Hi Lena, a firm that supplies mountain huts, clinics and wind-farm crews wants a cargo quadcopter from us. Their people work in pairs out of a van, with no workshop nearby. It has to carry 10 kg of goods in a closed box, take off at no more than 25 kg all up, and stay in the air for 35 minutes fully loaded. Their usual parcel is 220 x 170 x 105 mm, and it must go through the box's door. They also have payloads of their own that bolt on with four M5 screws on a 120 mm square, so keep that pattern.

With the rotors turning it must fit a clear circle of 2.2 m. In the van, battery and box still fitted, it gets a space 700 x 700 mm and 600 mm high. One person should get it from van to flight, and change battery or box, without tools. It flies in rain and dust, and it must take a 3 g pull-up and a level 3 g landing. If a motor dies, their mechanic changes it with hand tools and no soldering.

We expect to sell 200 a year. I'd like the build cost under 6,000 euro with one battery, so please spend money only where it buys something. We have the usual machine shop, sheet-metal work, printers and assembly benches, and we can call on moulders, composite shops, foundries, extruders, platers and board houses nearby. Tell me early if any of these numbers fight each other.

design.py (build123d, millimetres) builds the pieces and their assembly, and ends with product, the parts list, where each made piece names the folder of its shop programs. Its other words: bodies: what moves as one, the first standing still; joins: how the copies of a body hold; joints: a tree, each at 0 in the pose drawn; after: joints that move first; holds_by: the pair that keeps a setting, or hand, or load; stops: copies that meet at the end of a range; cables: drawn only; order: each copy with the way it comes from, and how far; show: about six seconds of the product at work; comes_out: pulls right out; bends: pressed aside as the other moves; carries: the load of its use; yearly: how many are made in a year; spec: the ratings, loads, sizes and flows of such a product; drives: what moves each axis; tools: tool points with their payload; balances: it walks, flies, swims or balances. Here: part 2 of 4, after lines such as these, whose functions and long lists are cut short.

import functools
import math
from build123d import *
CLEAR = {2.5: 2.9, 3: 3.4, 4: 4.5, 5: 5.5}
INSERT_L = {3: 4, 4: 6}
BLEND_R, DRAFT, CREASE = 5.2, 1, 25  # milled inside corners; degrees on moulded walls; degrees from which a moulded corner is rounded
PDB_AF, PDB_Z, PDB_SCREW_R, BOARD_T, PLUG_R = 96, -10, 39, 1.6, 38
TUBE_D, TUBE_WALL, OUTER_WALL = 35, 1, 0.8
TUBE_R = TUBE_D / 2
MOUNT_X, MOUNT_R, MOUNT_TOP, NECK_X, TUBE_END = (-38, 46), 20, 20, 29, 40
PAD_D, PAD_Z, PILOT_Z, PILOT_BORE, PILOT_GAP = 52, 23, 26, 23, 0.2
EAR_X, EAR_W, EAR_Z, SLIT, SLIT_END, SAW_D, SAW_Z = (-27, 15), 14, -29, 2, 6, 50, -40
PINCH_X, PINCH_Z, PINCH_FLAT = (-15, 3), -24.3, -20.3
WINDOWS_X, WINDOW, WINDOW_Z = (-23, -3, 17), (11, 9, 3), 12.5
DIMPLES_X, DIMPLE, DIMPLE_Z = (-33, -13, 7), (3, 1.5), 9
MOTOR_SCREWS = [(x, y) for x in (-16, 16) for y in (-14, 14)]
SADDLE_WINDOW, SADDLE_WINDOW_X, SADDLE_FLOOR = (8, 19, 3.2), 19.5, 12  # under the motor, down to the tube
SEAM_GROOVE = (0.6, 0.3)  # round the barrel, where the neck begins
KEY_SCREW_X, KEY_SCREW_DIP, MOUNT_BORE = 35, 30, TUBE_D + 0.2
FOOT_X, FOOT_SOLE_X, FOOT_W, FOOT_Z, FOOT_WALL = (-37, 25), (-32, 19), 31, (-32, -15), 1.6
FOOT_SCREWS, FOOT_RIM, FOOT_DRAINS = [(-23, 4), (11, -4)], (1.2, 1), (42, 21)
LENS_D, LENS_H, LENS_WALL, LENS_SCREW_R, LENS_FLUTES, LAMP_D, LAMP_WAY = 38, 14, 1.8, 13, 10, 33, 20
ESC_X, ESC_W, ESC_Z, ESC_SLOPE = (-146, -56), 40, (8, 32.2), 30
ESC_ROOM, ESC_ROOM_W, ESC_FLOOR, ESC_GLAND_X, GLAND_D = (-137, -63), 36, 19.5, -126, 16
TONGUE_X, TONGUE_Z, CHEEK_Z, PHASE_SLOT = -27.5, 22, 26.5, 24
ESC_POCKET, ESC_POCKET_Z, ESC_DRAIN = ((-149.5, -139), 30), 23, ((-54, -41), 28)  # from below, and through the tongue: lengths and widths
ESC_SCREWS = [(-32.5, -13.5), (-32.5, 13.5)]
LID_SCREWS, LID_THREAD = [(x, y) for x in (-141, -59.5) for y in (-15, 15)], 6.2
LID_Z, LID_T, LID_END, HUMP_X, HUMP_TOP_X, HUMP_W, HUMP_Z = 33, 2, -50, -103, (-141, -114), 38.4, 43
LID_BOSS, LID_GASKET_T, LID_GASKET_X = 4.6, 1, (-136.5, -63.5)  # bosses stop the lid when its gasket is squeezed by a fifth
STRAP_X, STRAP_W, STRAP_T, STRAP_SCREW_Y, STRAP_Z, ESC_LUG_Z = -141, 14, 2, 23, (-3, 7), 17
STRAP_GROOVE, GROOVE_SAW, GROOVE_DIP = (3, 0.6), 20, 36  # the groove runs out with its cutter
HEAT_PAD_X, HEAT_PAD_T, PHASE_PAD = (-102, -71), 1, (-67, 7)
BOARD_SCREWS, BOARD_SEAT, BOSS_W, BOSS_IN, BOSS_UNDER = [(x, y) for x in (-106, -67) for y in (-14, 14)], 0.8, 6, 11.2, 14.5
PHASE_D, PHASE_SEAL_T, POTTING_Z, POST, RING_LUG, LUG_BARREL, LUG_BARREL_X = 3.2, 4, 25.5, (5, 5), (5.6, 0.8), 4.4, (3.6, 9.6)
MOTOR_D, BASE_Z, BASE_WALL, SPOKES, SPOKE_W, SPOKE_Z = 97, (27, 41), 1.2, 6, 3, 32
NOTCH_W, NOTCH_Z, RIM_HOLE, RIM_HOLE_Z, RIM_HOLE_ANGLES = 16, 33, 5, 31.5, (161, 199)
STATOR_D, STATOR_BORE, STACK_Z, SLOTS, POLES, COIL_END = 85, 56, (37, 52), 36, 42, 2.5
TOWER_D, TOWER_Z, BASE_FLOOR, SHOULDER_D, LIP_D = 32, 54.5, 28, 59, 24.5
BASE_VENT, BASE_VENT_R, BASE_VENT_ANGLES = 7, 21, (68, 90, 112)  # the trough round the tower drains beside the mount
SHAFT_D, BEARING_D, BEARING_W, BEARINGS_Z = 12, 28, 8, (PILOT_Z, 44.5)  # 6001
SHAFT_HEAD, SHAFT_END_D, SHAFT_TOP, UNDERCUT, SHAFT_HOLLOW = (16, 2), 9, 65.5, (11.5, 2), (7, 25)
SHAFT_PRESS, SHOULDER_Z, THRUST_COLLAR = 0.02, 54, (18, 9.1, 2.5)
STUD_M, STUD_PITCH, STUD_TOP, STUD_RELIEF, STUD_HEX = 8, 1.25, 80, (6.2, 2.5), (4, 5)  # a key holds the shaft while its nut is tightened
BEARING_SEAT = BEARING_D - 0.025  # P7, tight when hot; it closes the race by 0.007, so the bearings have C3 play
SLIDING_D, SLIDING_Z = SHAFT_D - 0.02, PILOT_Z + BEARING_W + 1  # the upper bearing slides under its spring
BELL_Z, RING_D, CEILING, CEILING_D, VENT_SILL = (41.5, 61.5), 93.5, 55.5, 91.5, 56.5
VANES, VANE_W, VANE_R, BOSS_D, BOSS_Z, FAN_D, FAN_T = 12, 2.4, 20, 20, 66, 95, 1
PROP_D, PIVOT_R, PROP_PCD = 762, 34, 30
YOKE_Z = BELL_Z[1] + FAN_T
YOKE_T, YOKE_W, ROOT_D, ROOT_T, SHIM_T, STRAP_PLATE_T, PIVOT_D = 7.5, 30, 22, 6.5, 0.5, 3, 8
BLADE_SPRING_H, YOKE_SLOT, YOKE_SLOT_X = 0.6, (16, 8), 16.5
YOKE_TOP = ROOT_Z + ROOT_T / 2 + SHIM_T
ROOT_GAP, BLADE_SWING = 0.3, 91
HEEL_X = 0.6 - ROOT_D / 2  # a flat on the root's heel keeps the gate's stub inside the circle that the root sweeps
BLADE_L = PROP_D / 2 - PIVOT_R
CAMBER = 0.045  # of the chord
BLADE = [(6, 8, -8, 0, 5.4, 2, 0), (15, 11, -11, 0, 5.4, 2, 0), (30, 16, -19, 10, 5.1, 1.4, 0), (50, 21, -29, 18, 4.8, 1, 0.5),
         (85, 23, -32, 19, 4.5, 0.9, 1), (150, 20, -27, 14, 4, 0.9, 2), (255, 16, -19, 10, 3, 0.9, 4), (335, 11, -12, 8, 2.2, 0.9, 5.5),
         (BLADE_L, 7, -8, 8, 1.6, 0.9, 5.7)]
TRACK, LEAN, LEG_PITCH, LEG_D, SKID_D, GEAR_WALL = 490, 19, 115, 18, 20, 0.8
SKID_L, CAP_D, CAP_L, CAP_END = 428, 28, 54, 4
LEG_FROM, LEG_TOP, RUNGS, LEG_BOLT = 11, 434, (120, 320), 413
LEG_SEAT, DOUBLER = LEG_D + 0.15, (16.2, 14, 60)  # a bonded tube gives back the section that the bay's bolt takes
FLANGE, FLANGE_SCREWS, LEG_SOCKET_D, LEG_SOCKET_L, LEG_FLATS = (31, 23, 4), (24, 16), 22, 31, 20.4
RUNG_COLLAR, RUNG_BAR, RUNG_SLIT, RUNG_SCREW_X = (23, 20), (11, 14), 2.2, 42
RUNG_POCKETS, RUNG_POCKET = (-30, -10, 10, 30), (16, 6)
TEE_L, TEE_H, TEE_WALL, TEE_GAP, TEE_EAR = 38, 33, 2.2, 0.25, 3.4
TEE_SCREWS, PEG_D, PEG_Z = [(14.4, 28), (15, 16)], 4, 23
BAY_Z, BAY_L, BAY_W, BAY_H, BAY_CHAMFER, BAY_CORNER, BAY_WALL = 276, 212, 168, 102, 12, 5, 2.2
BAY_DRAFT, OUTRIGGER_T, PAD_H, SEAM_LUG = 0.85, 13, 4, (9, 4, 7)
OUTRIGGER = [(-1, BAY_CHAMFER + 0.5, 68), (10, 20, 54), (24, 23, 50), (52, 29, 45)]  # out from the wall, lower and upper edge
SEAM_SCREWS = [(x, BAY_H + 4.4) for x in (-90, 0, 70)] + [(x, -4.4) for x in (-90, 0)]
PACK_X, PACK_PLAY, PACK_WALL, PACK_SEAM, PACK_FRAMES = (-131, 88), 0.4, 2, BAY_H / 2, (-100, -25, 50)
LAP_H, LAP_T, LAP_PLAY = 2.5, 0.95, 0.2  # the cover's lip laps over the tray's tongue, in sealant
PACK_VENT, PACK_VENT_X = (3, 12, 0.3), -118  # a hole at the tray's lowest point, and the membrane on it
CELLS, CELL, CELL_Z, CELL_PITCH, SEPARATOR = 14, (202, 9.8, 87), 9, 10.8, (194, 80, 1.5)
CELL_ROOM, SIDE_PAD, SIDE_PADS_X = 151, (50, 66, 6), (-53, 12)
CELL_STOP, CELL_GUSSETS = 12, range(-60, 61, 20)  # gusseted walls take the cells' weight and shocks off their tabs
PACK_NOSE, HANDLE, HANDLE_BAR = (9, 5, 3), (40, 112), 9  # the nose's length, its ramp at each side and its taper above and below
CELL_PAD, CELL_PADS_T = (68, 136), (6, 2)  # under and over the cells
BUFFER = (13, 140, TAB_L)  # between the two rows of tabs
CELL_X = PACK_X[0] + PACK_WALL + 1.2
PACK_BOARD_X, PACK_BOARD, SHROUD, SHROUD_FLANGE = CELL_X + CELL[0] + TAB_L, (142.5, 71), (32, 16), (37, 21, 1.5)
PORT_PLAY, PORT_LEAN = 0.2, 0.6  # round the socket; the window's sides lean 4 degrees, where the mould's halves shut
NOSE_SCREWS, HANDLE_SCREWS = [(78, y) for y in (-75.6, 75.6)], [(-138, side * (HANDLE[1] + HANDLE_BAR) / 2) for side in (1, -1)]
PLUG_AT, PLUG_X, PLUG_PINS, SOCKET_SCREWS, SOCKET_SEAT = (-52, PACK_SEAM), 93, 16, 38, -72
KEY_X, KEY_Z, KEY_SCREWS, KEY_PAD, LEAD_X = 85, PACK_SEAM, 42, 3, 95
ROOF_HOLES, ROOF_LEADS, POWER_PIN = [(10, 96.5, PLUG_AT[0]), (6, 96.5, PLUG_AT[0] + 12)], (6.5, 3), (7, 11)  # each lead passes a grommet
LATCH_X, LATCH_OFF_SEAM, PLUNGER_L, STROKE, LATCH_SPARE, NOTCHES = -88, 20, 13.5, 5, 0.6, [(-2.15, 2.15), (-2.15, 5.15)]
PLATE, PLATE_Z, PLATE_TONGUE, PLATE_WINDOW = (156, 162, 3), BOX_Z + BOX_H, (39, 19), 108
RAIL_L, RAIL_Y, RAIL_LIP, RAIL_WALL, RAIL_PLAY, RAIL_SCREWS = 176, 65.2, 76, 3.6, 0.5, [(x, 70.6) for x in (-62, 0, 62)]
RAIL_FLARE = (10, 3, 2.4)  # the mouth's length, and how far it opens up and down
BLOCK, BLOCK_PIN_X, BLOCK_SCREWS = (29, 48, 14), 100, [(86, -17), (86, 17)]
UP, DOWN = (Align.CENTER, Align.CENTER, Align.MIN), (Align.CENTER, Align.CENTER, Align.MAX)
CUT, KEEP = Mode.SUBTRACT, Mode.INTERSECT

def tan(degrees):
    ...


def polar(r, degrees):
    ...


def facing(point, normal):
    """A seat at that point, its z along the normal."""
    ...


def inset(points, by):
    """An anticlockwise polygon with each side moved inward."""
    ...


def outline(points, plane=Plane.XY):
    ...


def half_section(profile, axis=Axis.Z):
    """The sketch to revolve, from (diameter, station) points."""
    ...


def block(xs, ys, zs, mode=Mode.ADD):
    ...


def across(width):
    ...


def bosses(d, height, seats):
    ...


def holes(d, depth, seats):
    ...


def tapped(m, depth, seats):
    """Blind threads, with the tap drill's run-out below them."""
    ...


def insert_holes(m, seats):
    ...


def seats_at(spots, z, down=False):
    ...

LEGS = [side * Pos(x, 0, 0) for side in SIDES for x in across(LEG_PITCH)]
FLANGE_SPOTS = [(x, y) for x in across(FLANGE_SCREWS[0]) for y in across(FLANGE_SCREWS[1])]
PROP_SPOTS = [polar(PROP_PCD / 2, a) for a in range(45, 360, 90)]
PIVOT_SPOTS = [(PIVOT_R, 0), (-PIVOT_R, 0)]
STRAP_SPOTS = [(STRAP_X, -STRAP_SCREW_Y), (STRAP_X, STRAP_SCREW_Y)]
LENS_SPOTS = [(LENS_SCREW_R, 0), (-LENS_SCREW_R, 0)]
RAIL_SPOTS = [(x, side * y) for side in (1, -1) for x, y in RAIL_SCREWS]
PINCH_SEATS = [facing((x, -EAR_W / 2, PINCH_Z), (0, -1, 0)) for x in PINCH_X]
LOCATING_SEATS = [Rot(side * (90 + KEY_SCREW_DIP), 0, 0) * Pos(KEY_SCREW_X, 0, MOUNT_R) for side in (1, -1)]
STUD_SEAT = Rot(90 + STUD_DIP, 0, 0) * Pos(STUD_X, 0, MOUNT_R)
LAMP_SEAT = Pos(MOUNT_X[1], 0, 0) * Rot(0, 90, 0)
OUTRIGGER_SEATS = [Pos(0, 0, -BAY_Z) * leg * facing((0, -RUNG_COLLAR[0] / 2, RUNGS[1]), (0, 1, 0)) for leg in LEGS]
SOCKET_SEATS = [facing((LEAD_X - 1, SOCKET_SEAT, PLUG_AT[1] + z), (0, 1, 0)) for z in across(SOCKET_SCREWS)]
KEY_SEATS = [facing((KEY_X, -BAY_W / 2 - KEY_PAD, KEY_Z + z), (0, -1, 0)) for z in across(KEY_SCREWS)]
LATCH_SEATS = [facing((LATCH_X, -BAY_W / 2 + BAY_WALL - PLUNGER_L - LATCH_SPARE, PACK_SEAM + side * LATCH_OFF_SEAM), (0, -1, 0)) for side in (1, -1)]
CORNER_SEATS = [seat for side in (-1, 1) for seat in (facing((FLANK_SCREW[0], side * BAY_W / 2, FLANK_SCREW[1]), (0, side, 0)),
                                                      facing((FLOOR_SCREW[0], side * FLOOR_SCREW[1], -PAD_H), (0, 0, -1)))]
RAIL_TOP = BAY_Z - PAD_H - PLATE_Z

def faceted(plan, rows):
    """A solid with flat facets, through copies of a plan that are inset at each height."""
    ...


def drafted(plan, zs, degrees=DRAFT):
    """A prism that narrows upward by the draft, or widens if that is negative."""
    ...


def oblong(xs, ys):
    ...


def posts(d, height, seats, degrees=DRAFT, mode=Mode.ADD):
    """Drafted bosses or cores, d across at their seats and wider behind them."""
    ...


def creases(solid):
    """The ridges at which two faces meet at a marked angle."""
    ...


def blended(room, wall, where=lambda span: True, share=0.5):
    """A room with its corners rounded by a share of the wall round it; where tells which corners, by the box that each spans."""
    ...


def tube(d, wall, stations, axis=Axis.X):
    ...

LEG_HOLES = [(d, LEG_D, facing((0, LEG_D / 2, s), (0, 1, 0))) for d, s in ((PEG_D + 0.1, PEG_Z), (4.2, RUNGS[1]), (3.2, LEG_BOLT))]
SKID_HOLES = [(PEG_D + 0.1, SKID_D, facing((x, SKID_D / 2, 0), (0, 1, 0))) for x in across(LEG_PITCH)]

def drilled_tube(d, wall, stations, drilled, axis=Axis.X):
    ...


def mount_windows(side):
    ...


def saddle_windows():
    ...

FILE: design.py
def make_motor_mount():
    with BuildPart() as mount:
        revolve(half_section([(0, MOUNT_X[0]), (2 * MOUNT_R, MOUNT_X[0]), (2 * MOUNT_R, MOUNT_X[1]), (0, MOUNT_X[1])], Axis.X), Axis.X)
        block((MOUNT_X[0], NECK_X), across(2 * MOUNT_R), (0, MOUNT_TOP))
        with BuildSketch(Plane.XY.offset(MOUNT_TOP)):
            Circle(PAD_D / 2)
            Rectangle(PAD_D, 2 * MOUNT_R, mode=KEEP)
        extrude(amount=PAD_Z - MOUNT_TOP)
        bosses(BEARING_SEAT - 0.05, PILOT_Z - PILOT_GAP - PAD_Z, [Pos(0, 0, PAD_Z)])
        # Pinch ears, blended into the barrel
        with BuildSketch(Plane.YZ.offset(EAR_X[0])) as ears:
            Circle(MOUNT_R)
            with Locations((0, EAR_Z / 2)):
                Rectangle(EAR_W, -EAR_Z)
            fillet([v for v in ears.vertices() if EAR_Z + 1 < v.Y < -1], BLEND_R)
        extrude(amount=EAR_X[1] - EAR_X[0])
        for side in (1, -1):
            block(EAR_X, (side * EAR_W / 2, side * EAR_W), (EAR_Z, PINCH_FLAT), CUT)
        revolve(half_section([(0, MOUNT_X[0]), (MOUNT_BORE + 1, MOUNT_X[0]), (MOUNT_BORE, MOUNT_X[0] + 0.5), (MOUNT_BORE, TUBE_END), (LAMP_WAY, TUBE_END),
                              (LAMP_WAY, MOUNT_X[1]), (0, MOUNT_X[1])], Axis.X), Axis.X, mode=CUT)
        with BuildSketch(Plane.XZ):
            SlotCenterPoint((SLIT_END - SAW_D, SAW_Z), (SLIT_END, SAW_Z), SAW_D)
        extrude(amount=SLIT / 2, both=True, mode=CUT)
        extrude(saddle_windows(), PILOT_Z - SADDLE_FLOOR, mode=CUT)
        with BuildPart(mode=CUT):
            tube(2 * MOUNT_R + 1, SEAM_GROOVE[1] + 0.5, (NECK_X, NECK_X + SEAM_GROOVE[0]))
        for side in (1, -1):
            extrude(mount_windows(side), side * WINDOW[2], mode=CUT)
            holes(*DIMPLE, [facing((x, side * MOUNT_R, DIMPLE_Z), (0, side, 0)) for x in DIMPLES_X])
        holes(CLEAR[4], EAR_W / 2, PINCH_SEATS)
        holes(4, EAR_W, PINCH_SEATS)
        tapped(4, 8, seats_at(MOTOR_SCREWS, PAD_Z))
        tapped(3, 5, seats_at(ESC_SCREWS, MOUNT_TOP))
        tapped(2.5, 6, seats_at(FOOT_SCREWS, EAR_Z, down=True))
        holes(2.5, 5, LOCATING_SEATS)
        tapped(2.5, 4.5, [STUD_SEAT])
        holes(2.5, MOUNT_X[1] - TUBE_END, [LAMP_SEAT * seat for seat in seats_at(LENS_SPOTS, 0)])
    return mount.part


def foot_body(wall=0.0):
    with BuildPart() as body:
        for xs, width, z in ((FOOT_SOLE_X, FOOT_W - 1.5, FOOT_Z[0] + wall), (FOOT_X, FOOT_W, FOOT_Z[1])):
            with BuildSketch(Plane.XY.offset(z)):
                with Locations((sum(xs) / 2, 0)):
                    RectangleRounded(xs[1] - xs[0] - 2 * wall, width - 2 * wall, 3 - wall)
        loft(ruled=True)
    return body.part


def make_pod_foot():
    with BuildPart() as foot:
        add(foot_body())
        add(foot_body(FOOT_WALL), mode=CUT)
        with BuildSketch(Plane.XY.offset(FOOT_Z[0])):  # a rim round the sole, and a rib across it
            with Locations((sum(FOOT_SOLE_X) / 2, 0)):
                sole = FOOT_SOLE_X[1] - FOOT_SOLE_X[0] - 0.4, FOOT_W - 1.9
                RectangleRounded(*sole, 2.8)
                RectangleRounded(*[v - 2 * FOOT_RIM[0] for v in sole], 2.8 - FOOT_RIM[0], mode=CUT)
                with Locations((-6, 0)):
                    Rectangle(FOOT_RIM[0], sole[1] - FOOT_RIM[0])
        extrude(amount=-FOOT_RIM[1], taper=5)
        bosses(6, EAR_Z - FOOT_Z[0] - 1, seats_at(FOOT_SCREWS, FOOT_Z[0] + 1))
        holes(2 * MOUNT_R + 0.6, 2 * MOUNT_X[1], [LAMP_SEAT])
        holes(CLEAR[2.5], EAR_Z - FOOT_Z[0], seats_at(FOOT_SCREWS, EAR_Z))
        holes(5, FOOT_WALL, seats_at([(sum(FOOT_SOLE_X) / 2, 0)], FOOT_Z[0] + FOOT_WALL))  # drains
        with Locations((sum(FOOT_SOLE_X) / 2, 0, FOOT_Z[0])), GridLocations(*FOOT_DRAINS, 2, 2):
            Cylinder(1.25, FOOT_WALL, align=UP, mode=CUT)
    return foot.part


def lens_body(wall=0.0):
    """The fluted cap with a bay for each screw, or the room inside it."""
    seat = BOARD_T + 2.4
    with BuildPart() as body:
        revolve(half_section([(0, 0), (LENS_D - 2 * wall, 0), (LENS_D - 1 - 2 * wall, LENS_H - 3 - 0.4 * wall), (LENS_D - 7 - wall, LENS_H - wall), (0, LENS_H - wall)]), Axis.Z)
        with BuildSketch(Plane.XY.offset(BOARD_T if wall else seat)) as bays:
            with PolarLocations(LENS_SCREW_R + 5, 2):
                SlotCenterToCenter(10, 5.6 + 1.6 * wall)
        extrude(bays.sketch, LENS_H, taper=-1.5, mode=CUT)
        if not wall:
            with PolarLocations(LENS_D / 2 + 0.4, LENS_FLUTES, 180 / LENS_FLUTES), Locations((0, 0, 2)):
                Cone(1.3, 1.9, LENS_H, align=UP, mode=CUT)
    return body.part


def make_lens():
    with BuildPart() as lens:
        add(lens_body())
        add(lens_body(LENS_WALL), mode=CUT)
        holes(CLEAR[2.5], 4, seats_at(LENS_SPOTS, BOARD_T + 3))
    return lens.part


def make_lamp_board():
    with BuildPart() as board:
        with BuildSketch():
            Circle(LAMP_D / 2)
            with Locations(*LENS_SPOTS):
                Circle(1.35, mode=CUT)
        extrude(amount=BOARD_T)
    return board.part


ESC_TOE = ESC_X[0] - (ESC_Z[1] - TUBE_R) * tan(ESC_SLOPE)
BOARD_X, BOARD_Z = sum(ESC_ROOM) / 2, ESC_FLOOR + BOARD_SEAT
POST_SPOTS, POST_TOP = [(PHASE_PAD[0], PHASE_PAD[1] * i) for i in (-1, 0, 1)], BOARD_Z + BOARD_T + POST[1]
PHASE_Z = POST_TOP + LUG_BARREL / 2 - 0.2


def between_bosses(xs, width, z, r=3.2):
    """A milled floor that leaves a boss at the wall for each of the board's screws."""
    with BuildSketch(Plane.XY.offset(z)) as floor:
        with Locations((sum(xs) / 2, 0)):
            Rectangle(xs[1] - xs[0], width)
        for x, y in BOARD_SCREWS:
            to_end = 0 < xs[1] - x < BOSS_W
            with Locations((x + to_end * BOSS_W / 2, math.copysign(BOSS_IN + 5, y))):
                Rectangle(BOSS_W * (1 + to_end), 10, mode=CUT)
        fillet([v for v in floor.vertices() if abs(v.Y) > BOSS_IN + 1 or v.X > xs[1] - 0.1], r)
    return floor.sketch


ESC_CHANNEL = (ESC_TOE - 14, ESC_X[1] + 14), TUBE_D + 0.2


def case_pocket(xs, width, z):
    with BuildSketch(Plane.XY.offset(z)) as pocket:
        with Locations((sum(xs) / 2, 0)):
            RectangleRounded(xs[1] - xs[0], width, 3.2)
    return pocket.sketch


def make_controller_case():
    with BuildPart() as case:
        side = [(ESC_TOE, ESC_Z[0]), (ESC_X[1], ESC_Z[0]), (ESC_X[1], TUBE_R), (MOUNT_X[0] - 0.5, TUBE_R), (MOUNT_X[0] - 0.5, MOUNT_TOP), (TONGUE_X, MOUNT_TOP),
                (TONGUE_X, CHEEK_Z), (ESC_X[1], CHEEK_Z), (ESC_X[1], ESC_Z[1]), (ESC_X[0], ESC_Z[1]), (ESC_TOE, TUBE_R)]
        extrude(outline(side, Plane.XZ), ESC_W / 2, both=True)
        with BuildSketch(Plane.XY.offset(ESC_Z[0])) as lugs:
            with Locations((STRAP_X, 0)):
                Rectangle(24, ESC_W)
                with PolarLocations(0, 2):
                    Polygon((-7.5, ESC_W / 2), (7.5, ESC_W / 2), (3.5, STRAP_SCREW_Y + 4), (-3.5, STRAP_SCREW_Y + 4), align=None)
            fillet([v for v in lugs.vertices() if abs(v.X - STRAP_X) < 10], 3.2)
        extrude(amount=ESC_LUG_Z - ESC_Z[0])
        block((ESC_TOE, ESC_X[1]), across(ESC_CHANNEL[1]), (ESC_Z[0], BOSS_UNDER), CUT)
        extrude(between_bosses(*ESC_CHANNEL, BOSS_UNDER), TUBE_R - BOSS_UNDER, mode=CUT)
        extrude(between_bosses(ESC_ROOM, ESC_ROOM_W, ESC_FLOOR), BOARD_SEAT, mode=CUT)
        extrude(case_pocket(ESC_ROOM, ESC_ROOM_W, BOARD_Z), ESC_Z[1] - BOARD_Z, mode=CUT)
        extrude(case_pocket(*ESC_POCKET, TUBE_R), ESC_POCKET_Z - TUBE_R, mode=CUT)
        extrude(case_pocket(*ESC_DRAIN, TUBE_R), TONGUE_Z - TUBE_R, mode=CUT)
        with BuildSketch(Plane.XY.offset(TONGUE_Z)):
            with Locations((ESC_X[1], 0)):
                RectangleRounded(40, TUBE_D, 3.2, align=(Align.MIN, Align.CENTER))
                Rectangle(20, PHASE_SLOT)
        extrude(amount=ESC_Z[1] - TONGUE_Z, mode=CUT)
        holes(GLAND_D, ESC_FLOOR - TUBE_R, [Pos(ESC_GLAND_X, 0, ESC_FLOOR)])
        holes(CLEAR[3], ESC_LUG_Z - ESC_Z[0], seats_at(STRAP_SPOTS, ESC_LUG_Z))
        holes(CLEAR[3], TONGUE_Z - MOUNT_TOP, seats_at(ESC_SCREWS, TONGUE_Z))
        tapped(2.5, LID_THREAD, seats_at(LID_SCREWS, ESC_Z[1]))
        holes(2.5, BOARD_Z - BOSS_UNDER, seats_at(BOARD_SCREWS, BOARD_Z))
    return case.part


def hump(wall=0.0):
    """The rise over the capacitors, or the room under it."""
    with BuildPart() as body:
        for xs, width, z in (((ESC_X[0] + 1, HUMP_X), HUMP_W, LID_Z + LID_T), (HUMP_TOP_X, HUMP_W - 3, HUMP_Z)):
            with BuildSketch(Plane.XY.offset(z - wall)):
                with Locations((sum(xs) / 2, 0)):
                    if wall:
                        Rectangle(xs[1] - xs[0] - wall, width - 1.5 * wall)
                    else:
                        RectangleRounded(xs[1] - xs[0], width, 3)
        loft(ruled=True)
        with BuildSketch(Plane.XY.offset(LID_Z + LID_T - 1.5 * wall)) as bays:  # for the rear screws
            with Locations(*[(x - 4, y + math.copysign(4, y)) for x, y in LID_SCREWS[:2]]):
                RectangleRounded(13.6 + 1.6 * wall, 13.6 + 1.6 * wall, 2.8 + 0.8 * wall)
        extrude(bays.sketch, HUMP_Z - LID_Z + wall, taper=-2, mode=CUT)
    return body.part


def make_controller_lid():
    with BuildPart() as lid:
        with BuildSketch(Plane.XY.offset(LID_Z)):
            with Locations(((ESC_X[0] + LID_END) / 2, 0)):
                RectangleRounded(LID_END - ESC_X[0], ESC_W, 1.5)
        extrude(amount=LID_T, taper=10)
        add(hump())
        add(blended(hump(LID_T), LID_T, lambda span: span.max.Z > LID_Z + 1), mode=CUT)
        bosses(LID_BOSS, LID_Z - ESC_Z[1], seats_at(LID_SCREWS, ESC_Z[1]))
        holes(CLEAR[2.5], LID_Z + LID_T - ESC_Z[1], seats_at(LID_SCREWS, LID_Z + LID_T))
    return lid.part

def make_lid_gasket():
    with BuildPart() as gasket:
        with BuildSketch():
            with Locations((sum(ESC_X) / 2, 0)):
                RectangleRounded(ESC_X[1] - ESC_X[0], ESC_W, 1.5)
            add(case_pocket(LID_GASKET_X, ESC_ROOM_W - 1, 0), mode=CUT)
            with Locations(*LID_SCREWS):
                Circle(LID_BOSS / 2 + 0.1, mode=CUT)
        extrude(amount=LID_GASKET_T)
    return gasket.part


def make_controller_strap():
    radius = TUBE_R + STRAP_T - STRAP_GROOVE[1]
    with BuildPart() as strap:
        with BuildSketch(Plane.YZ) as section:
            Circle(TUBE_R + STRAP_T)
            with Locations((0, sum(STRAP_Z) / 2)):
                Rectangle(2 * STRAP_SCREW_Y + 7, STRAP_Z[1] - STRAP_Z[0])
            with Locations((0, TUBE_D / 2)):
                SlotCenterToCenter(TUBE_D, TUBE_D, rotation=90, mode=CUT)
            with Locations((0, STRAP_Z[1] + TUBE_R)):
                Rectangle(2 * TUBE_D, TUBE_D, mode=CUT)
            fillet([v for v in section.vertices() if abs(v.Y - STRAP_Z[0]) < 0.01 and abs(v.X) < STRAP_SCREW_Y], 3.2)
        extrude(amount=STRAP_W / 2, both=True)
        with BuildSketch(Plane.YZ):
            with BuildLine(mode=Mode.PRIVATE) as path:
                CenterArc((0, 0), radius + GROOVE_SAW / 2, 180 + GROOVE_DIP, 180 - 2 * GROOVE_DIP)
            SlotArc(path.wire(), GROOVE_SAW)
        extrude(amount=STRAP_GROOVE[0] / 2, both=True, mode=CUT)
        holes(3, 20, seats_at([(0, y) for _, y in STRAP_SPOTS], STRAP_Z[1]))
    return strap.part


ESC_BOARD = (ESC_ROOM[1] - ESC_ROOM[0] - 1, ESC_ROOM_W - 1)


def make_controller_board():
    with BuildPart() as board:
        with BuildSketch():
            RectangleRounded(*ESC_BOARD, 3)
            with Locations(*[(x - BOARD_X, y) for x, y in BOARD_SCREWS]):
                Circle(1.35, mode=CUT)
        extrude(amount=BOARD_T)
    return board.part


def make_heat_pad():
    with BuildPart() as pad:
        with BuildSketch():
            RectangleRounded(HEAT_PAD_X[1] - HEAT_PAD_X[0], ESC_BOARD[1] - 1, 3)
        extrude(amount=HEAT_PAD_T)
    return pad.part


def make_phase_seal():
    """It fills the slot of the motor's leads; their lugs are pressed in through slits, which the slot's walls and the lid close."""
    with BuildPart() as seal:
        with BuildSketch():
            with Locations((0, TONGUE_Z)):
                Rectangle(PHASE_SLOT + 1.2, ESC_Z[1] - TONGUE_Z + 1.2, align=(Align.CENTER, Align.MIN))
            with Locations(*[(y, PHASE_Z) for _, y in POST_SPOTS]):
                Circle(LUG_BARREL / 2 - 0.3, mode=CUT)
                Rectangle(0.3, ESC_Z[1], align=(Align.CENTER, Align.MIN), mode=CUT)
        extrude(amount=PHASE_SEAL_T)
    return seal.part


def make_potting():
    """What stands over the board; it also runs round and under it"""
    top = BOARD_Z + BOARD_T
    with BuildPart() as resin:
        extrude(case_pocket(ESC_ROOM, ESC_ROOM_W, top), POTTING_Z - top)
        holes(4.8, 1.5, seats_at(BOARD_SCREWS, top + 1.5))
        holes(POST[0], POST[1], seats_at(POST_SPOTS, POST_TOP))
    return resin.part


def base_windows():
    with BuildSketch(Plane.XY.offset(BASE_Z[0])) as windows:
        Circle(MOTOR_D / 2 - BASE_WALL)
        Circle(SHOULDER_D / 2, mode=CUT)
        with PolarLocations(MOTOR_D / 2, SPOKES, 180 / SPOKES):
            Rectangle(MOTOR_D / 2, SPOKE_W, mode=CUT)
        fillet(windows.vertices(), 3.2)
    return windows.sketch


BASE_VENTS = [polar(BASE_VENT_R, a + half) for a in BASE_VENT_ANGLES for half in (0, 180)]
RIM_HOLES = [(RIM_HOLE, 2 * BASE_WALL, Rot(0, 0, a) * facing((MOTOR_D / 2, 0, RIM_HOLE_Z), (1, 0, 0))) for a in RIM_HOLE_ANGLES]


def make_motor_base():
    rim_in, seat_in, lip = MOTOR_D - 2 * BASE_WALL, STATOR_BORE - 4, BEARINGS_Z[1] + BEARING_W
    with BuildPart() as base:
        revolve(half_section([(BEARING_D + 1, PAD_Z), (PAD_D, PAD_Z), (PAD_D, BASE_Z[0]), (MOTOR_D, BASE_Z[0]), (MOTOR_D, BASE_Z[1]), (rim_in, BASE_Z[1]),
                              (rim_in, SPOKE_Z), (SHOULDER_D, SPOKE_Z), (SHOULDER_D, STACK_Z[0]), (STATOR_BORE - 0.06, STACK_Z[0]), (STATOR_BORE - 0.06, STACK_Z[1]),
                              (seat_in, STACK_Z[1]), (seat_in, BASE_FLOOR), (TOWER_D, BASE_FLOOR), (TOWER_D, TOWER_Z), (LIP_D, TOWER_Z), (LIP_D, lip),
                              (BEARING_SEAT, lip), (BEARING_SEAT, PAD_Z + 0.5)]), Axis.Z)
        extrude(base_windows(), SPOKE_Z - BASE_Z[0], mode=CUT)
        block((-MOTOR_D, -MOTOR_D / 2 + 5), across(NOTCH_W), (BASE_Z[0], NOTCH_Z), CUT)
        holes(CLEAR[4], BASE_FLOOR - PAD_Z, seats_at(MOTOR_SCREWS, BASE_FLOOR))
        holes(BASE_VENT, BASE_FLOOR - PAD_Z, seats_at(BASE_VENTS, BASE_FLOOR))
        for size, depth, seat in RIM_HOLES:
            holes(size, depth, [seat])
    return base.part


SHAFT_OUTSIDE = [(SHAFT_END_D - 0.6, SHAFT_TOP), (SHAFT_END_D + SHAFT_PRESS, SHAFT_TOP - 1), (SHAFT_END_D + SHAFT_PRESS, SHOULDER_Z), (SHAFT_D - 0.6, SHOULDER_Z),
                 (SHAFT_D, SHOULDER_Z - 0.5), (SHAFT_D, PILOT_Z), (SHAFT_HEAD[0], PILOT_Z), (SHAFT_HEAD[0], PILOT_Z - SHAFT_HEAD[1])]
SHAFT_STUD = [(STUD_M - 1.6, STUD_TOP), (STUD_M, STUD_TOP - 0.8), (STUD_M, SHAFT_TOP)]


def make_motor_shaft():
    with BuildPart() as shaft:
        revolve(half_section([(0, STUD_TOP), *SHAFT_STUD, *SHAFT_OUTSIDE, (0, PILOT_Z - SHAFT_HEAD[1])]), Axis.Z)
        add(ring(SHAFT_D + 1, UNDERCUT[0], PILOT_Z, PILOT_Z + UNDERCUT[1]), mode=CUT)  # run-out for the grinding wheel
        add(ring(SHAFT_D + 1, SLIDING_D, SLIDING_Z, SHOULDER_Z), mode=CUT)
        add(ring(SHAFT_D, STUD_RELIEF[0], SHAFT_TOP, SHAFT_TOP + STUD_RELIEF[1]), mode=CUT)
        with BuildSketch(Plane.XY.offset(STUD_TOP)):
            RegularPolygon(STUD_HEX[0] / 2, 6, major_radius=False)
        extrude(amount=-STUD_HEX[1], mode=CUT)
        holes(STUD_HEX[0], STUD_HEX[1] + 1.5, [Pos(0, 0, STUD_TOP)])
        holes(*SHAFT_HOLLOW, seats_at([(0, 0)], PILOT_Z - SHAFT_HEAD[1], down=True))
    return shaft.part


def make_thrust_collar():
    outside, bore, thick = THRUST_COLLAR
    with BuildPart() as collar:
        tube(outside, (outside - bore) / 2, (0, thick), Axis.Z)
    return collar.part


SPACER = (BEARING_D - 0.1, LIP_D, BEARINGS_Z[1] - BEARINGS_Z[0] - BEARING_W)


def make_bearing_spacer():
    with BuildPart() as spacer:
        tube(SPACER[0], (SPACER[0] - SPACER[1]) / 2, (0, SPACER[2]), Axis.Z)
    return spacer.part


BELL_OUTSIDE = [(BOSS_D - 1, BOSS_Z), (BOSS_D - 0.05, BOSS_Z - 0.5), (BOSS_D - 0.05, BELL_Z[1]), (MOTOR_D, BELL_Z[1]), (MOTOR_D, BELL_Z[0])]
BELL_INSIDE = [(RING_D + 0.8, BELL_Z[0]), (RING_D, BELL_Z[0] + 0.4), (RING_D, STACK_Z[1]), (CEILING_D, STACK_Z[1]), (CEILING_D, CEILING), (SHAFT_END_D, CEILING)]
COLLAR_SEAT = (THRUST_COLLAR[0] + 0.5, SHOULDER_Z + THRUST_COLLAR[2])


def bell_bays(outer_r, z):
    """The air ways between the fan's vanes."""
    with BuildSketch(Plane.XY.offset(z)) as bays:
        Circle(outer_r)
        Circle(VANE_R, mode=CUT)
        with PolarLocations(outer_r, VANES):
            Rectangle(2 * outer_r - VANE_R, VANE_W, mode=CUT)
        fillet(bays.vertices(), 2.7)
    return bays.sketch


def make_motor_bell():
    with BuildPart() as bell:
        revolve(half_section([*BELL_OUTSIDE, *BELL_INSIDE, (SHAFT_END_D, BOSS_Z)]), Axis.Z)
        holes(COLLAR_SEAT[0], COLLAR_SEAT[1] - CEILING, [Pos(0, 0, COLLAR_SEAT[1])])
        extrude(bell_bays(MOTOR_D / 2 + 6, VENT_SILL), BELL_Z[1] - VENT_SILL, mode=CUT)
        extrude(bell_bays(CEILING_D / 2 - 1, CEILING), VENT_SILL - CEILING, mode=CUT)
        holes(4, BELL_Z[1] - CEILING, seats_at(PROP_SPOTS, BELL_Z[1]))
    return bell.part


def make_fan_cover():
    with BuildPart() as cover:
        with BuildSketch():
            Circle(FAN_D / 2)
            Circle(BOSS_D / 2 + 0.15, mode=CUT)
            with Locations(*PROP_SPOTS):
                Circle(CLEAR[4] / 2, mode=CUT)
            with Locations(*PIVOT_SPOTS):
                Circle(3, mode=CUT)
        extrude(amount=FAN_T)
    return cover.part


# ---- Propeller

STOP_X = PIVOT_R - ROOT_D / 2 - ROOT_GAP


def yoke_plan(z):
    with BuildSketch(Plane.XY.offset(z)) as plan:
        Polygon((PIVOT_R + 9, -8), (PIVOT_R + 9, 8), (STOP_X, YOKE_W / 2), (-STOP_X, YOKE_W / 2), (-PIVOT_R - 9, 8), (-PIVOT_R - 9, -8),
                (-STOP_X, -YOKE_W / 2), (STOP_X, -YOKE_W / 2), align=None)
        fillet([v for v in plan.vertices() if abs(v.X) > PIVOT_R], 8)
    return plan.sketch


def yoke_slots():
    with BuildSketch(Plane.XY.offset(YOKE_Z)) as slots:
        with PolarLocations(YOKE_SLOT_X, 2):
            SlotOverall(*YOKE_SLOT, rotation=90)
    return slots.sketch


def make_prop_hub():
    with BuildPart() as hub:
        extrude(yoke_plan(YOKE_Z), YOKE_T)
        block(across(2 * STOP_X), across(YOKE_W), (YOKE_Z + YOKE_T, YOKE_TOP))
        holes(BOSS_D, YOKE_TOP - YOKE_Z, [Pos(0, 0, YOKE_TOP)])
        extrude(yoke_slots(), YOKE_TOP - YOKE_Z, mode=CUT)
        holes(CLEAR[4], YOKE_TOP - YOKE_Z, seats_at(PROP_SPOTS, YOKE_TOP))
        holes(5, YOKE_T, seats_at(PIVOT_SPOTS, YOKE_Z + YOKE_T))
    return hub.part


def make_prop_strap():
    with BuildPart() as strap:
        extrude(yoke_plan(0), STRAP_PLATE_T)
        holes(16, STRAP_PLATE_T, [Pos(0, 0, STRAP_PLATE_T)])
        holes(CLEAR[4], STRAP_PLATE_T, seats_at(PROP_SPOTS, STRAP_PLATE_T))
        holes(5.2, STRAP_PLATE_T, seats_at(PIVOT_SPOTS, STRAP_PLATE_T))
    return strap.part


BLADE_BUSH = (PIVOT_D - 0.2, 5.1, YOKE_TOP - YOKE_Z - YOKE_T)


def make_blade_bush():
    with BuildPart() as bush:
        tube(BLADE_BUSH[0], (BLADE_BUSH[0] - BLADE_BUSH[1]) / 2, (0, BLADE_BUSH[2]), Axis.Z)
    return bush.part


def blade_row(x):
    """The blade's sizes at x, on curves that pass through the table and never overshoot it."""
    rates = [[(v - u) / (b[0] - a[0]) for u, v in zip(a, b)] for a, b in zip(BLADE, BLADE[1:])]
    slopes = [rates[0], *([2 * p * q / (p + q) if p * q > 0 else 0 for p, q in zip(a, b)] for a, b in zip(rates, rates[1:])), rates[-1]]
    k = max(i for i, row in enumerate(BLADE[:-1]) if row[0] <= x)
    h = BLADE[k + 1][0] - BLADE[k][0]
    t = (x - BLADE[k][0]) / h
    return [(1 + 2 * t) * (1 - t) ** 2 * a + t * (1 - t) ** 2 * h * p + t * t * (3 - 2 * t) * b + t * t * (t - 1) * h * q
            for a, b, p, q in zip(BLADE[k], BLADE[k + 1], slopes[k], slopes[k + 1])][1:]


BLADE_STATIONS = [BLADE[0][0] + (BLADE_L - BLADE[0][0]) * i / 36 for i in range(37)]


def blade_point(x, s, side, hand):
    """A point at the share s of the chord: on the back (side 1), the camber line (0) or the face (-1)."""
    lead, trail, angle, thick, land, rise = blade_row(x)
    wing = min(max((x - BLADE[1][0]) / 35, 0), 1)
    y = lead + (trail - lead) * s
    swell = (1 - wing) * math.sqrt(4 * s * (1 - s)) + wing * 2.6 * math.sqrt(s) * (1 - s)
    camber = wing * 4 * CAMBER * (lead - trail) * s * (1 - s)
    return Vector(x, hand * y, rise + y * tan(angle) + camber + side * (land + (thick - land) * swell) / 2)


def aerofoil(x, hand):
    """A cambered section with a narrow land at each edge, where the mould parts."""
    back, face = ([blade_point(x, s, side, hand) for s in (0, 0.05, 0.17, 0.35, 0.6, 0.83, 1)] for side in (1, -1))
    curves = [Edge.make_spline(points, parameters=[i / 6 for i in range(7)]) for points in (back, face[::-1])]
    return Face(Wire([curves[0], Edge.make_line(back[-1], face[-1]), curves[1], Edge.make_line(face[0], back[0])]))


def blade(hand):
    half = ROOT_T / 2
    with BuildPart() as part:
        loft([aerofoil(x, hand) for x in BLADE_STATIONS])
        revolve(half_section([(0, -half), (ROOT_D - 2.2, -half), (ROOT_D - 0.2, 1 - half), (ROOT_D, 0), (ROOT_D - 0.2, half - 1), (ROOT_D - 2.2, half), (0, half)]), Axis.Z)
        heel = [(HEEL_X, 0), (HEEL_X + half * tan(3), half), (-ROOT_D, half), (-ROOT_D, -half), (HEEL_X + half * tan(3), -half)]
        extrude(outline(heel, Plane.XZ), ROOT_D / 2, both=True, mode=CUT)
        holes(PIVOT_D, ROOT_T, [Pos(0, 0, half)])
    return part.part


def make_blade_ccw():
    return blade(1)


def make_blade_cw():
    return blade(-1)


# ---- Landing gear

def make_leg_socket():
    with BuildPart() as socket:
        with BuildSketch():
            RectangleRounded(*FLANGE[:2], 3.5)
        extrude(amount=-FLANGE[2])
        with BuildSketch():  # flats for the cross bolt's head and nut
            Circle(LEG_SOCKET_D / 2)
            Rectangle(LEG_SOCKET_D + 1, LEG_FLATS, mode=KEEP)
        extrude(amount=-LEG_SOCKET_L)
        holes(LEG_SEAT, LEG_SOCKET_L, [Pos(0, 0, 0)])
        with Locations((0, 0, -LEG_SOCKET_L)):
            Cone(LEG_SEAT / 2 + 0.5, LEG_SEAT / 2, 0.5, align=UP, mode=CUT)
        holes(CLEAR[3], FLANGE[2], seats_at(FLANGE_SPOTS, 0))
        holes(3.2, LEG_SOCKET_D, [facing((0, LEG_SOCKET_D / 2, LEG_BOLT - LEG_TOP), (0, 1, 0))])
    return socket.part


def make_leg():
    return drilled_tube(LEG_D, GEAR_WALL, (LEG_FROM, LEG_TOP), LEG_HOLES, Axis.Z)


DOUBLER_HOLE = (4.5, DOUBLER[0], facing((0, DOUBLER[0] / 2, 0), (0, 1, 0)))


def make_leg_doubler():
    return drilled_tube(DOUBLER[0], (DOUBLER[0] - DOUBLER[1]) / 2, across(DOUBLER[2]), [DOUBLER_HOLE], Axis.Z)


def make_skid():
    return drilled_tube(SKID_D, GEAR_WALL, across(SKID_L), SKID_HOLES)


RUNG_ENDS = [(x, 0) for x in across(LEG_PITCH)]
COLLAR_BORES = [(LEG_D + 0.05, RUNG_COLLAR[1], seat) for seat in seats_at(RUNG_ENDS, RUNG_COLLAR[1] / 2)]
RUNG_HOLES = [(CLEAR[3], RUNG_BAR[0], facing((x, RUNG_BAR[0] / 2, 0), (0, 1, 0))) for x in (-RUNG_SCREW_X, RUNG_SCREW_X)]
BAY_BOLT_HOLES = [(CLEAR[4], RUNG_COLLAR[0], facing((x, RUNG_COLLAR[0] / 2, 0), (0, 1, 0))) for x, _ in RUNG_ENDS]


@functools.cache
def rung_moulding():
    """Two slit collars and a pocketed bar, drafted both ways from the middle."""
    high, bar_high = RUNG_COLLAR[1] / 2, RUNG_BAR[1] / 2
    with BuildPart() as rung:
        with BuildSketch() as bar:
            Rectangle(LEG_PITCH, RUNG_BAR[0])
        extrude(bar.sketch, bar_high, both=True, taper=0.8)
        with BuildSketch() as collars:
            with Locations(*RUNG_ENDS):
                Circle(RUNG_COLLAR[0] / 2)
        extrude(collars.sketch, high, both=True, taper=0.8)
        with BuildSketch() as ways:
            with Locations(*RUNG_ENDS):
                Circle(LEG_D / 2 - 0.35)
            with Locations(*[(side * (LEG_PITCH / 2 + RUNG_POCKETS[-1]) / 2, 0) for side in (1, -1)]):
                Rectangle(LEG_PITCH / 2 - RUNG_POCKETS[-1], RUNG_SLIT)
            with Locations((RUNG_POCKETS[0], 0), (RUNG_POCKETS[-1], 0)):
                Rectangle(*RUNG_POCKET)
        extrude(ways.sketch, high, both=True, taper=-0.9, mode=CUT)
        with BuildSketch(Plane.XY.offset(-bar_high)) as pockets:
            with Locations(*[(x, 0) for x in RUNG_POCKETS[1:-1]]):
                RectangleRounded(RUNG_POCKET[0] + 1, RUNG_POCKET[1], 1.5)
        extrude(pockets.sketch, RUNG_BAR[1] - 2.5, taper=1, mode=CUT)
    return rung.part


def rung(drilled):
    with BuildPart() as part:
        add(rung_moulding())
        for size, depth, seat in COLLAR_BORES + drilled:
            holes(size, depth, [seat])
    return part.part


def make_lower_rung():
    return rung(RUNG_HOLES)


def make_upper_rung():
    return rung(RUNG_HOLES + BAY_BOLT_HOLES)


def tee_room():
    """Where the skid and the leg lie, with a peg into each."""
    with BuildPart() as room:
        Cylinder(SKID_D / 2, TEE_L + 20, rotation=(0, 90, 0))
        Cylinder(LEG_D / 2, TEE_H + 10, align=UP)
        for z, d in ((0, SKID_D), (PEG_Z, LEG_D)):
            with Locations(facing((0, d / 2 - 2, z), (0, 1, 0))):
                Cone(PEG_D / 2 - 0.15, PEG_D / 2, 3, align=UP, mode=CUT)
    return room.part


def make_tee_half():
    skid_r, leg_r = SKID_D / 2 + TEE_WALL, LEG_D / 2 + TEE_WALL
    parting = Plane((0, TEE_GAP, 0), x_dir=(-1, 0, 0), z_dir=(0, 1, 0))
    with BuildPart() as half:
        Cylinder(skid_r, TEE_L + 2, rotation=(0, 90, 0))
        Cylinder(leg_r, TEE_H + 1, align=UP)
        ear = TEE_SCREWS[0][0] + 3.4
        extrude(outline([(-ear - 0.8, 5), (ear + 0.8, 5), (ear, TEE_H - 3.5), (ear - 2, TEE_H - 1.5), (2 - ear, TEE_H - 1.5), (-ear, TEE_H - 3.5)], parting), TEE_EAR - TEE_GAP, taper=2)
        with Locations(*[facing((x, TEE_GAP, z), (0, 1, 0)) for x, z in TEE_SCREWS]):
            Cone(3.2, 3, 7, align=UP)
        extrude(outline([(-TEE_L / 2, -TEE_H), (TEE_L / 2, -TEE_H), (TEE_L / 2, TEE_H), (-TEE_L / 2, TEE_H)], parting), TEE_H, taper=1.5, mode=KEEP)
        add(tee_room(), mode=CUT)
        holes(2.4, 8, [facing((x, 8, z), (0, 1, 0)) for x, z in TEE_SCREWS])
        holes(3.2, TEE_EAR, [facing((-x, TEE_EAR, z), (0, 1, 0)) for x, z in TEE_SCREWS])
    return half.part


CAP_OUTSIDE = [(23.5, 0), (CAP_D - 1.4, 24), (CAP_D, 24.5), (CAP_D, 36), (CAP_D - 1.4, 36.5), (CAP_D - 1.4, 38), (CAP_D - 0.6, 38.5), (CAP_D - 1, 46), (CAP_D - 2.4, 46.5),
               (CAP_D - 3.5, CAP_L - 2.5), (CAP_D - 8, CAP_L)]


def make_skid_cap():
    grip, floor = SKID_D - 0.8, CAP_L - CAP_END
    with BuildPart() as cap:
        revolve(half_section([*CAP_OUTSIDE, (0, CAP_L), (0, floor), (grip, floor), (grip, 1), (grip + 1.2, 0)]), Axis.Z)
    return cap.part


# ---- Battery bay and pack

def bay_section(wall):
    """The lower chamfers, which bay and pack share."""
    half, far = BAY_W / 2, 2 * BAY_H
    section = [(BAY_CHAMFER - half + 10, -10), (half - BAY_CHAMFER - 10, -10), (half + 10, BAY_CHAMFER + 10), (half + 10, far), (-half - 10, far), (-half - 10, BAY_CHAMFER + 10)]
    return outline(inset(section, wall), Plane.YZ)


def bay_body(wall=0.0):
    """The right half of the bay, drafted from the seam, or the room in it."""
    front, half = BAY_L / 2, BAY_W / 2
    rear = -BAY_L if wall else -front
    side = [(rear, 0), (front - BAY_CHAMFER, 0), (front, BAY_CHAMFER), (front, BAY_H - 2), (front - 2, BAY_H), (rear, BAY_H)]
    plan = [(-2 * BAY_L, -half - 10), (front - BAY_CORNER - 10, -half - 10), (front + 10, BAY_CORNER - half + 10), (front + 10, half), (-2 * BAY_L, half)]
    with BuildPart() as body:
        add(Plane.XZ * faceted(side, [(0, wall - BAY_DRAFT), (half - wall, wall)]))
        extrude(bay_section(wall), 2 * BAY_L, both=True, mode=KEEP)
        extrude(outline(inset(plan, wall)), 2 * BAY_H, both=True, mode=KEEP)
    return body.part


def bay_room():
    """The room in the right half, run out through the open rear."""
    return blended(bay_body(BAY_WALL), BAY_WALL, lambda span: span.min.Y < -1 and span.max.X > 0)[0]


def outrigger(seat, wall=0.0):
    """A hollow arm from the bay's side to a leg's collar, or the room in it."""
    with BuildPart() as arm:
        for out, low, high in OUTRIGGER:
            with BuildSketch(Plane.XZ.offset(BAY_W / 2 + out - wall)):
                with Locations((seat.position.X, (low + high) / 2)):
                    Rectangle(OUTRIGGER_T - 2 * wall - 2 * out * tan(0.7), high - low - 2 * wall)
        loft(ruled=True)
        split(bisect_by=Plane(seat).offset(-5.5 if wall else 1.6), keep=Keep.BOTTOM)
    return arm.part


def under_bay(xs, ys, depth):
    """A rib or lug under the floor."""
    add(drafted(oblong(xs, ys), (-depth, 1), -0.7))


@functools.cache
def bay_shell():
    """What both shells have: outriggers to the legs, seats for the box's rail and lock, lugs along the seam."""
    half, seats = BAY_W / 2, [seat for seat in OUTRIGGER_SEATS if seat.position.Y < 0]
    bolts, (flank_seat, floor_seat) = [(x, y) for x, y in RAIL_SPOTS + BLOCK_SCREWS if y < 0], CORNER_SEATS[:2]
    with BuildPart() as bay:
        add(bay_body())
        add([outrigger(seat) for seat in seats])
        fillet([edge for face in bay.faces().filter_by(Plane.XZ) for wire in face.inner_wires() for edge in wire.edges()], BAY_WALL / 2)
        for seat in seats:
            block([seat.position.X + w for w in across(OUTRIGGER_T - 1)], (1 - half, -half - 1.5), (BAY_H / 2, BAY_H - 2))
        holes(RUNG_COLLAR[0], 40, [Pos(0, 0, -BAY_Z) * leg * Pos(0, 0, RUNGS[1] + 20) for leg in LEGS])
        under_bay(across(PLATE[0]), (-RAIL_SCREWS[0][1] - 1, -RAIL_SCREWS[0][1] + 1), PAD_H)
        under_bay((PLATE[0] / 2, PLATE[0] / 2 + 2), (-BLOCK[1] / 2, 0), PAD_H)
        posts(8.6, PAD_H + 7, seats_at(bolts, -PAD_H, down=True))
        posts(7.6, PAD_H + 7, [floor_seat])
        for x, z in SEAM_SCREWS:
            xs = [x + w for w in across(SEAM_LUG[0])]
            if z < 0:
                under_bay(xs, (0.12 - SEAM_LUG[1], 1), SEAM_LUG[2] / 2 - z)
            else:
                add(Plane.XZ * drafted(oblong(xs, (BAY_H - 1, z + SEAM_LUG[2] / 2)), (0, SEAM_LUG[1])))
        add(bay_room(), mode=CUT)
        for seat in seats:
            add(blended(outrigger(seat, BAY_WALL), BAY_WALL, lambda span: span.min.Y < -half), mode=CUT)
        block(across(2 * BAY_L), (0, BAY_W), across(3 * BAY_H), CUT)
        with BuildSketch(Plane.XY.offset(-2)):  # lightening windows
            with Locations((-44, -36), (34, -36)):
                RectangleRounded(62, 44, 10)
        extrude(amount=6, mode=CUT)
        holes(5, INSERT_L[4] + 1, seats_at(bolts, -PAD_H, down=True))
        posts(7.6, 6, [flank_seat * Pos(0, 0, -7) * Rot(180, 0, 0)])
        insert_holes(3, [flank_seat])
        holes(4, PAD_H + BAY_WALL + 1, [floor_seat])
    return bay.part


def bay_holes(side):
    """What is drilled after moulding."""
    drilled = [(5, 7, seat * Pos(0, 0, 0.5)) for seat in OUTRIGGER_SEATS if seat.position.Y * side > 0]
    drilled += [(CLEAR[3], SEAM_LUG[1] + 0.2, facing((x, side * (SEAM_LUG[1] + 0.1), z), (0, side, 0))) for x, z in SEAM_SCREWS]
    return drilled + [(d, BAY_WALL + 1.5, Pos(x, y, BAY_H + 1)) for d, x, y in ROOF_HOLES] * (side < 0)


@functools.cache
def bay_moulding(side):
    wall_y = -BAY_W / 2
    with BuildPart() as bay:
        add(bay_shell().mirror(Plane.XZ) if side > 0 else bay_shell())
        if side < 0:  # seats for the plungers, the battery's socket and the key
            posts(13.6, PLUNGER_L - 1, LATCH_SEATS)
            fillet(bay.edges(Select.LAST).filter_by(GeomType.CIRCLE).filter_by_position(Axis.Y, wall_y - 0.01, wall_y + 0.01), BAY_WALL / 2)
            posts(6.2, PLUNGER_L + LATCH_SPARE, LATCH_SEATS, 0.6, CUT)
            posts(7.6, SOCKET_SEAT - wall_y - 1, SOCKET_SEATS)
            block((KEY_X - 15, KEY_X + 15), (wall_y - KEY_PAD, wall_y), (KEY_Z - 18, KEY_Z + 18))
            block((KEY_X - 13.4, KEY_X + 13.4), (wall_y - KEY_PAD, wall_y), (KEY_Z - 16.4, KEY_Z + 16.4), CUT)
            bosses(8, KEY_PAD, [seat * Rot(180, 0, 0) for seat in KEY_SEATS])
            insert_holes(3, SOCKET_SEATS + KEY_SEATS)
            holes(8, BAY_WALL, [facing((LEAD_X - 1, wall_y, KEY_Z), (0, -1, 0))])
    return bay.part


def bay_half(side):
    with BuildPart() as bay:
        add(bay_moulding(side))
        for size, depth, seat in bay_holes(side) + [(8, PLUNGER_L + LATCH_SPARE, seat) for seat in LATCH_SEATS if side < 0]:
            holes(size, depth, [seat])
    return bay.part


def make_bay_left():
    return bay_half(1)


def make_bay_right():
    return bay_half(-1)


def about_seam(plan, zs, draft, wall=0.0):
    """A prism that narrows by the draft both ways from the pack's seam."""
    return faceted(plan, [(zs[0] + wall, wall + draft), (PACK_SEAM, wall), (zs[1] - wall, wall + draft)])


def pack_plan(rear):
    """The body that slides in the bay, at the seam."""
    half, (nose, ramp, _), front = BAY_W / 2 - BAY_WALL - PACK_PLAY, PACK_NOSE, PACK_X[1]
    return [(rear, -half), (front - nose, -half), (front, ramp - half), (front, half - ramp), (front - nose, half), (rear, half)]


PACK_SHOULDER = oblong((PACK_X[0], -BAY_L / 2 - 0.03), across(BAY_W))

def pack_body(wall=0.0):
    """The pack's outside: a shoulder as large as the bay, and a body that slides in it; or the room inside."""
    skin, (nose, _, taper), front = BAY_WALL + PACK_PLAY, PACK_NOSE, PACK_X[1]
    wedge = [(front - 40 * nose, skin - 39 * taper), (front + nose, skin + 2 * taper), (front + nose, BAY_H - skin - 2 * taper), (front - 40 * nose, BAY_H - skin + 39 * taper)]
    with BuildPart() as body:
        with BuildPart():
            add(about_seam(PACK_SHOULDER, (0, BAY_H), 1.1, wall))
            extrude(bay_section(wall), BAY_L, both=True, mode=KEEP)
        with BuildPart():  # the nose finds the bay's mouth and presses the plungers back
            add(about_seam(pack_plan(PACK_X[0] + 5), (skin, BAY_H - skin), 0.5, wall))
            extrude(bay_section(skin + wall), BAY_L, both=True, mode=KEEP)
            extrude(outline(inset(wedge, wall), Plane.XZ), BAY_W, both=True, mode=KEEP)
    return body.part


def round_socket(size):
    """The spans of a rectangle about the pack's socket, across and up."""
    return [[middle + w for w in across(width)] for middle, width in zip(PLUG_AT, size)]


PORT_YS, PORT_ZS = round_socket((SHROUD[0] + 2 * (PORT_PLAY + PORT_LEAN), SHROUD[1] + 2 * PORT_PLAY))


def plug_window():
    return about_seam(oblong((PACK_X[1] - 4, PACK_X[1] + 2), PORT_YS), PORT_ZS, PORT_LEAN)


def latch_pockets(wall=0.0):
    """A notch for each plunger, open away from the seam, or the boss behind it."""
    floor, start = PLUNGER_L + STROKE + LATCH_SEATS[0].position.Y + 0.3, PACK_SEAM + LATCH_OFF_SEAM - 3.2
    first, second = [drafted(oblong((LATCH_X + a - wall, LATCH_X + b + wall), (-BAY_W, floor + wall)), (start - wall, BAY_H), -0.55) for a, b in NOTCHES]
    return [first, second.mirror(Plane.XY.offset(PACK_SEAM))]


def cell_stops():
    """The cells' stops and their gussets, slotted for the board; beside the socket the gussets run on as ribs of the front wall."""
    stop, front = CELL_X + CELL[0] + 0.2, PACK_X[1] + 1
    free, middle = (CELL_Z + CELL_STOP, CELL_Z + CELL[2] - CELL_STOP), CELL_Z + CELL[2] / 2
    with BuildPart() as stops:
        add(about_seam(oblong((stop + 0.5, stop + 1.5), across(BAY_W)), (0, BAY_H), -0.5))
        for y in CELL_GUSSETS:
            add(about_seam(oblong((stop + 1, PACK_X[1]), (y - 0.5, y + 0.5)), (0, BAY_H), -0.5))
        block((stop - 1, PACK_BOARD_X), across(2 * BAY_W), free, CUT)
        block((PACK_BOARD_X, front), (-10, BAY_W), free, CUT)
        block((PACK_BOARD_X, front), *round_socket((SHROUD_FLANGE[0] + 1, SHROUD_FLANGE[1] + 1)), CUT)
        add(about_seam(oblong((PACK_BOARD_X - 0.5, PACK_BOARD_X + BOARD_T + 0.5), across(BAY_W)), [middle + z for z in across(PACK_BOARD[1] + 0.4)], 0.4), mode=CUT)
    return stops.part


def pack_room(keep):
    """The room in the case below or above its seam, round the ribs, whose roots are rounded by a quarter of the wall."""
    cell_top, stop = CELL_Z + CELL[2] + 0.2, CELL_X + CELL[0] + 0.2
    off_seam = lambda span: abs(span.center().Z - PACK_SEAM) > 1
    bare = blended(pack_body(PACK_WALL).split(Plane.XY.offset(PACK_SEAM), keep), PACK_WALL, off_seam)[0]
    with BuildPart() as room:
        add(bare)
        with BuildPart(mode=CUT):  # frames that stiffen the walls and carry the cells
            for x in PACK_FRAMES:
                add(about_seam(oblong((x - 0.5, x + 0.5), across(BAY_W)), (0, BAY_H), -0.5))
            add(about_seam(oblong((CELL_X - 5, stop), across(CELL_ROOM + 0.9)), (CELL_Z, cell_top), 0.45), mode=CUT)
        add(cell_stops(), mode=CUT)
        for x, y in NOSE_SCREWS:  # corner posts
            add(about_seam(oblong((x - 3.3, x + 3.3), sorted((y - math.copysign(3.3, y), math.copysign(BAY_W, y)))), (0, BAY_H), -0.5), mode=CUT)
        add(latch_pockets(1.3), mode=CUT)
        fillet([edge for edge in creases(room.solid()) if off_seam(edge.bounding_box()) and bare.shell().distance_to(edge @ 0.5) < 0.01], PACK_WALL / 4)
    return room.part


def pack_half(keep):
    """The case below or above its seam."""
    seam, screws = Plane.XY.offset(PACK_SEAM), NOSE_SCREWS + HANDLE_SCREWS
    with BuildPart() as case:
        add(pack_body())
        add(pack_room(keep), mode=CUT)
        add([*latch_pockets(), plug_window()], mode=CUT)
        with BuildSketch(seam) as handle:
            with Locations((PACK_X[0] + 1, 0)):
                reach, span = 2 * (HANDLE[0] + 1 + HANDLE_BAR), HANDLE[1] + 2 * HANDLE_BAR
                RectangleRounded(reach, span, 8 + HANDLE_BAR)
                RectangleRounded(reach - 2 * HANDLE_BAR, HANDLE[1], 8, mode=CUT)
                Rectangle(reach, span, align=(Align.MAX, Align.CENTER), mode=KEEP)
        extrude(handle.sketch, 4.2, both=True, taper=4)
        posts(5, 6, seats_at(HANDLE_SCREWS, PACK_SEAM - 9.5, down=True))
        posts(4.4, PACK_SEAM, seats_at(screws, PACK_SEAM + 2, down=True), 0.55, CUT)
        posts(4.4, PACK_SEAM, seats_at(NOSE_SCREWS, PACK_SEAM - 9.5), 0.55, CUT)
        holes(2.5, 2, seats_at(screws, PACK_SEAM + 2))
        posts(1.6, 8.2, seats_at(screws, PACK_SEAM - 8.2, down=True), 0.6, CUT)
        split(bisect_by=seam, keep=keep)
    return case.part


def seam_band(outer, inner):
    """A strip along the seam, between two depths under the outside."""
    plan = [*PACK_SHOULDER[:2], *pack_plan(PACK_SHOULDER[1][0]), *PACK_SHOULDER[2:]]
    with BuildSketch(Plane.XY.offset(PACK_SEAM)) as band:
        Polygon(*inset(plan, outer), align=None)
        Polygon(*inset(plan, inner), align=None, mode=CUT)
    return band.sketch


def make_pack_tray():
    with BuildPart() as tray:
        add(pack_half(Keep.BOTTOM))
        extrude(seam_band(PACK_WALL - LAP_T, PACK_WALL), LAP_H)
        block((PACK_X[1] - 4, PACK_X[1]), PORT_YS, (PACK_SEAM, BAY_H), CUT)
        holes(PACK_VENT[0], PACK_WALL, [Pos(PACK_VENT_X, 0, PACK_WALL)])
    return tray.part


def make_pack_cover():
    with BuildPart() as cover:
        add(pack_half(Keep.TOP))
        extrude(seam_band(LAP_T, PACK_WALL + 2 * LAP_PLAY), LAP_H + LAP_PLAY, mode=CUT)
    return cover.part


def cell_pad(thickness):
    with BuildPart() as pad:
        with BuildSketch():
            RectangleRounded(*CELL_PAD, 4)
        extrude(amount=thickness)
    return pad.part


def make_lower_cell_pad():
    return cell_pad(CELL_PADS_T[0])


def make_upper_cell_pad():
    return cell_pad(CELL_PADS_T[1])


def make_side_cell_pad():
    with BuildPart() as pad:
        with BuildSketch():
            RectangleRounded(*SIDE_PAD[:2], 4)
        extrude(amount=SIDE_PAD[2])
    return pad.part


def make_cell_separator():
    with BuildPart() as pad:
        with BuildSketch():
            RectangleRounded(*SEPARATOR[:2], 4)
        extrude(amount=SEPARATOR[2])
    return pad.part


def make_cell_buffer():
    with BuildPart() as buffer:
        with BuildSketch():
            RectangleRounded(*BUFFER[:2], 2)
        extrude(amount=BUFFER[2])
    return buffer.part


# ---- Cargo box; coupling heights from the box's top

RAIL_EDGE = PLATE[1] / 2 + RAIL_PLAY


def countersinks(seats, depth):
    """For M4 countersunk screws."""
    holes(CLEAR[4], depth, seats)
    with Locations(*seats):
        Cone(CLEAR[4] / 2, 4.5, 4.5 - CLEAR[4] / 2, align=DOWN, mode=CUT)


def make_box_rail():
    (length, up, down), slot, end = RAIL_FLARE, PLATE[2] + RAIL_PLAY, RAIL_L / 2
    half_slot = [(end - length, 0), (end, -down), (end, slot + up), (end - length, slot)]
    with BuildPart() as rail:
        block(across(RAIL_L), (RAIL_LIP, RAIL_EDGE + RAIL_WALL), (-RAIL_WALL, RAIL_TOP))
        block(across(RAIL_L), (RAIL_Y, RAIL_LIP), (slot, RAIL_TOP))
        extrude(outline(half_slot + [(-x, z) for x, z in half_slot[::-1]], Plane.XZ), RAIL_EDGE, dir=(0, 1, 0), mode=CUT)
        countersinks(seats_at(RAIL_SCREWS, slot, down=True), RAIL_TOP)
    return rail.part
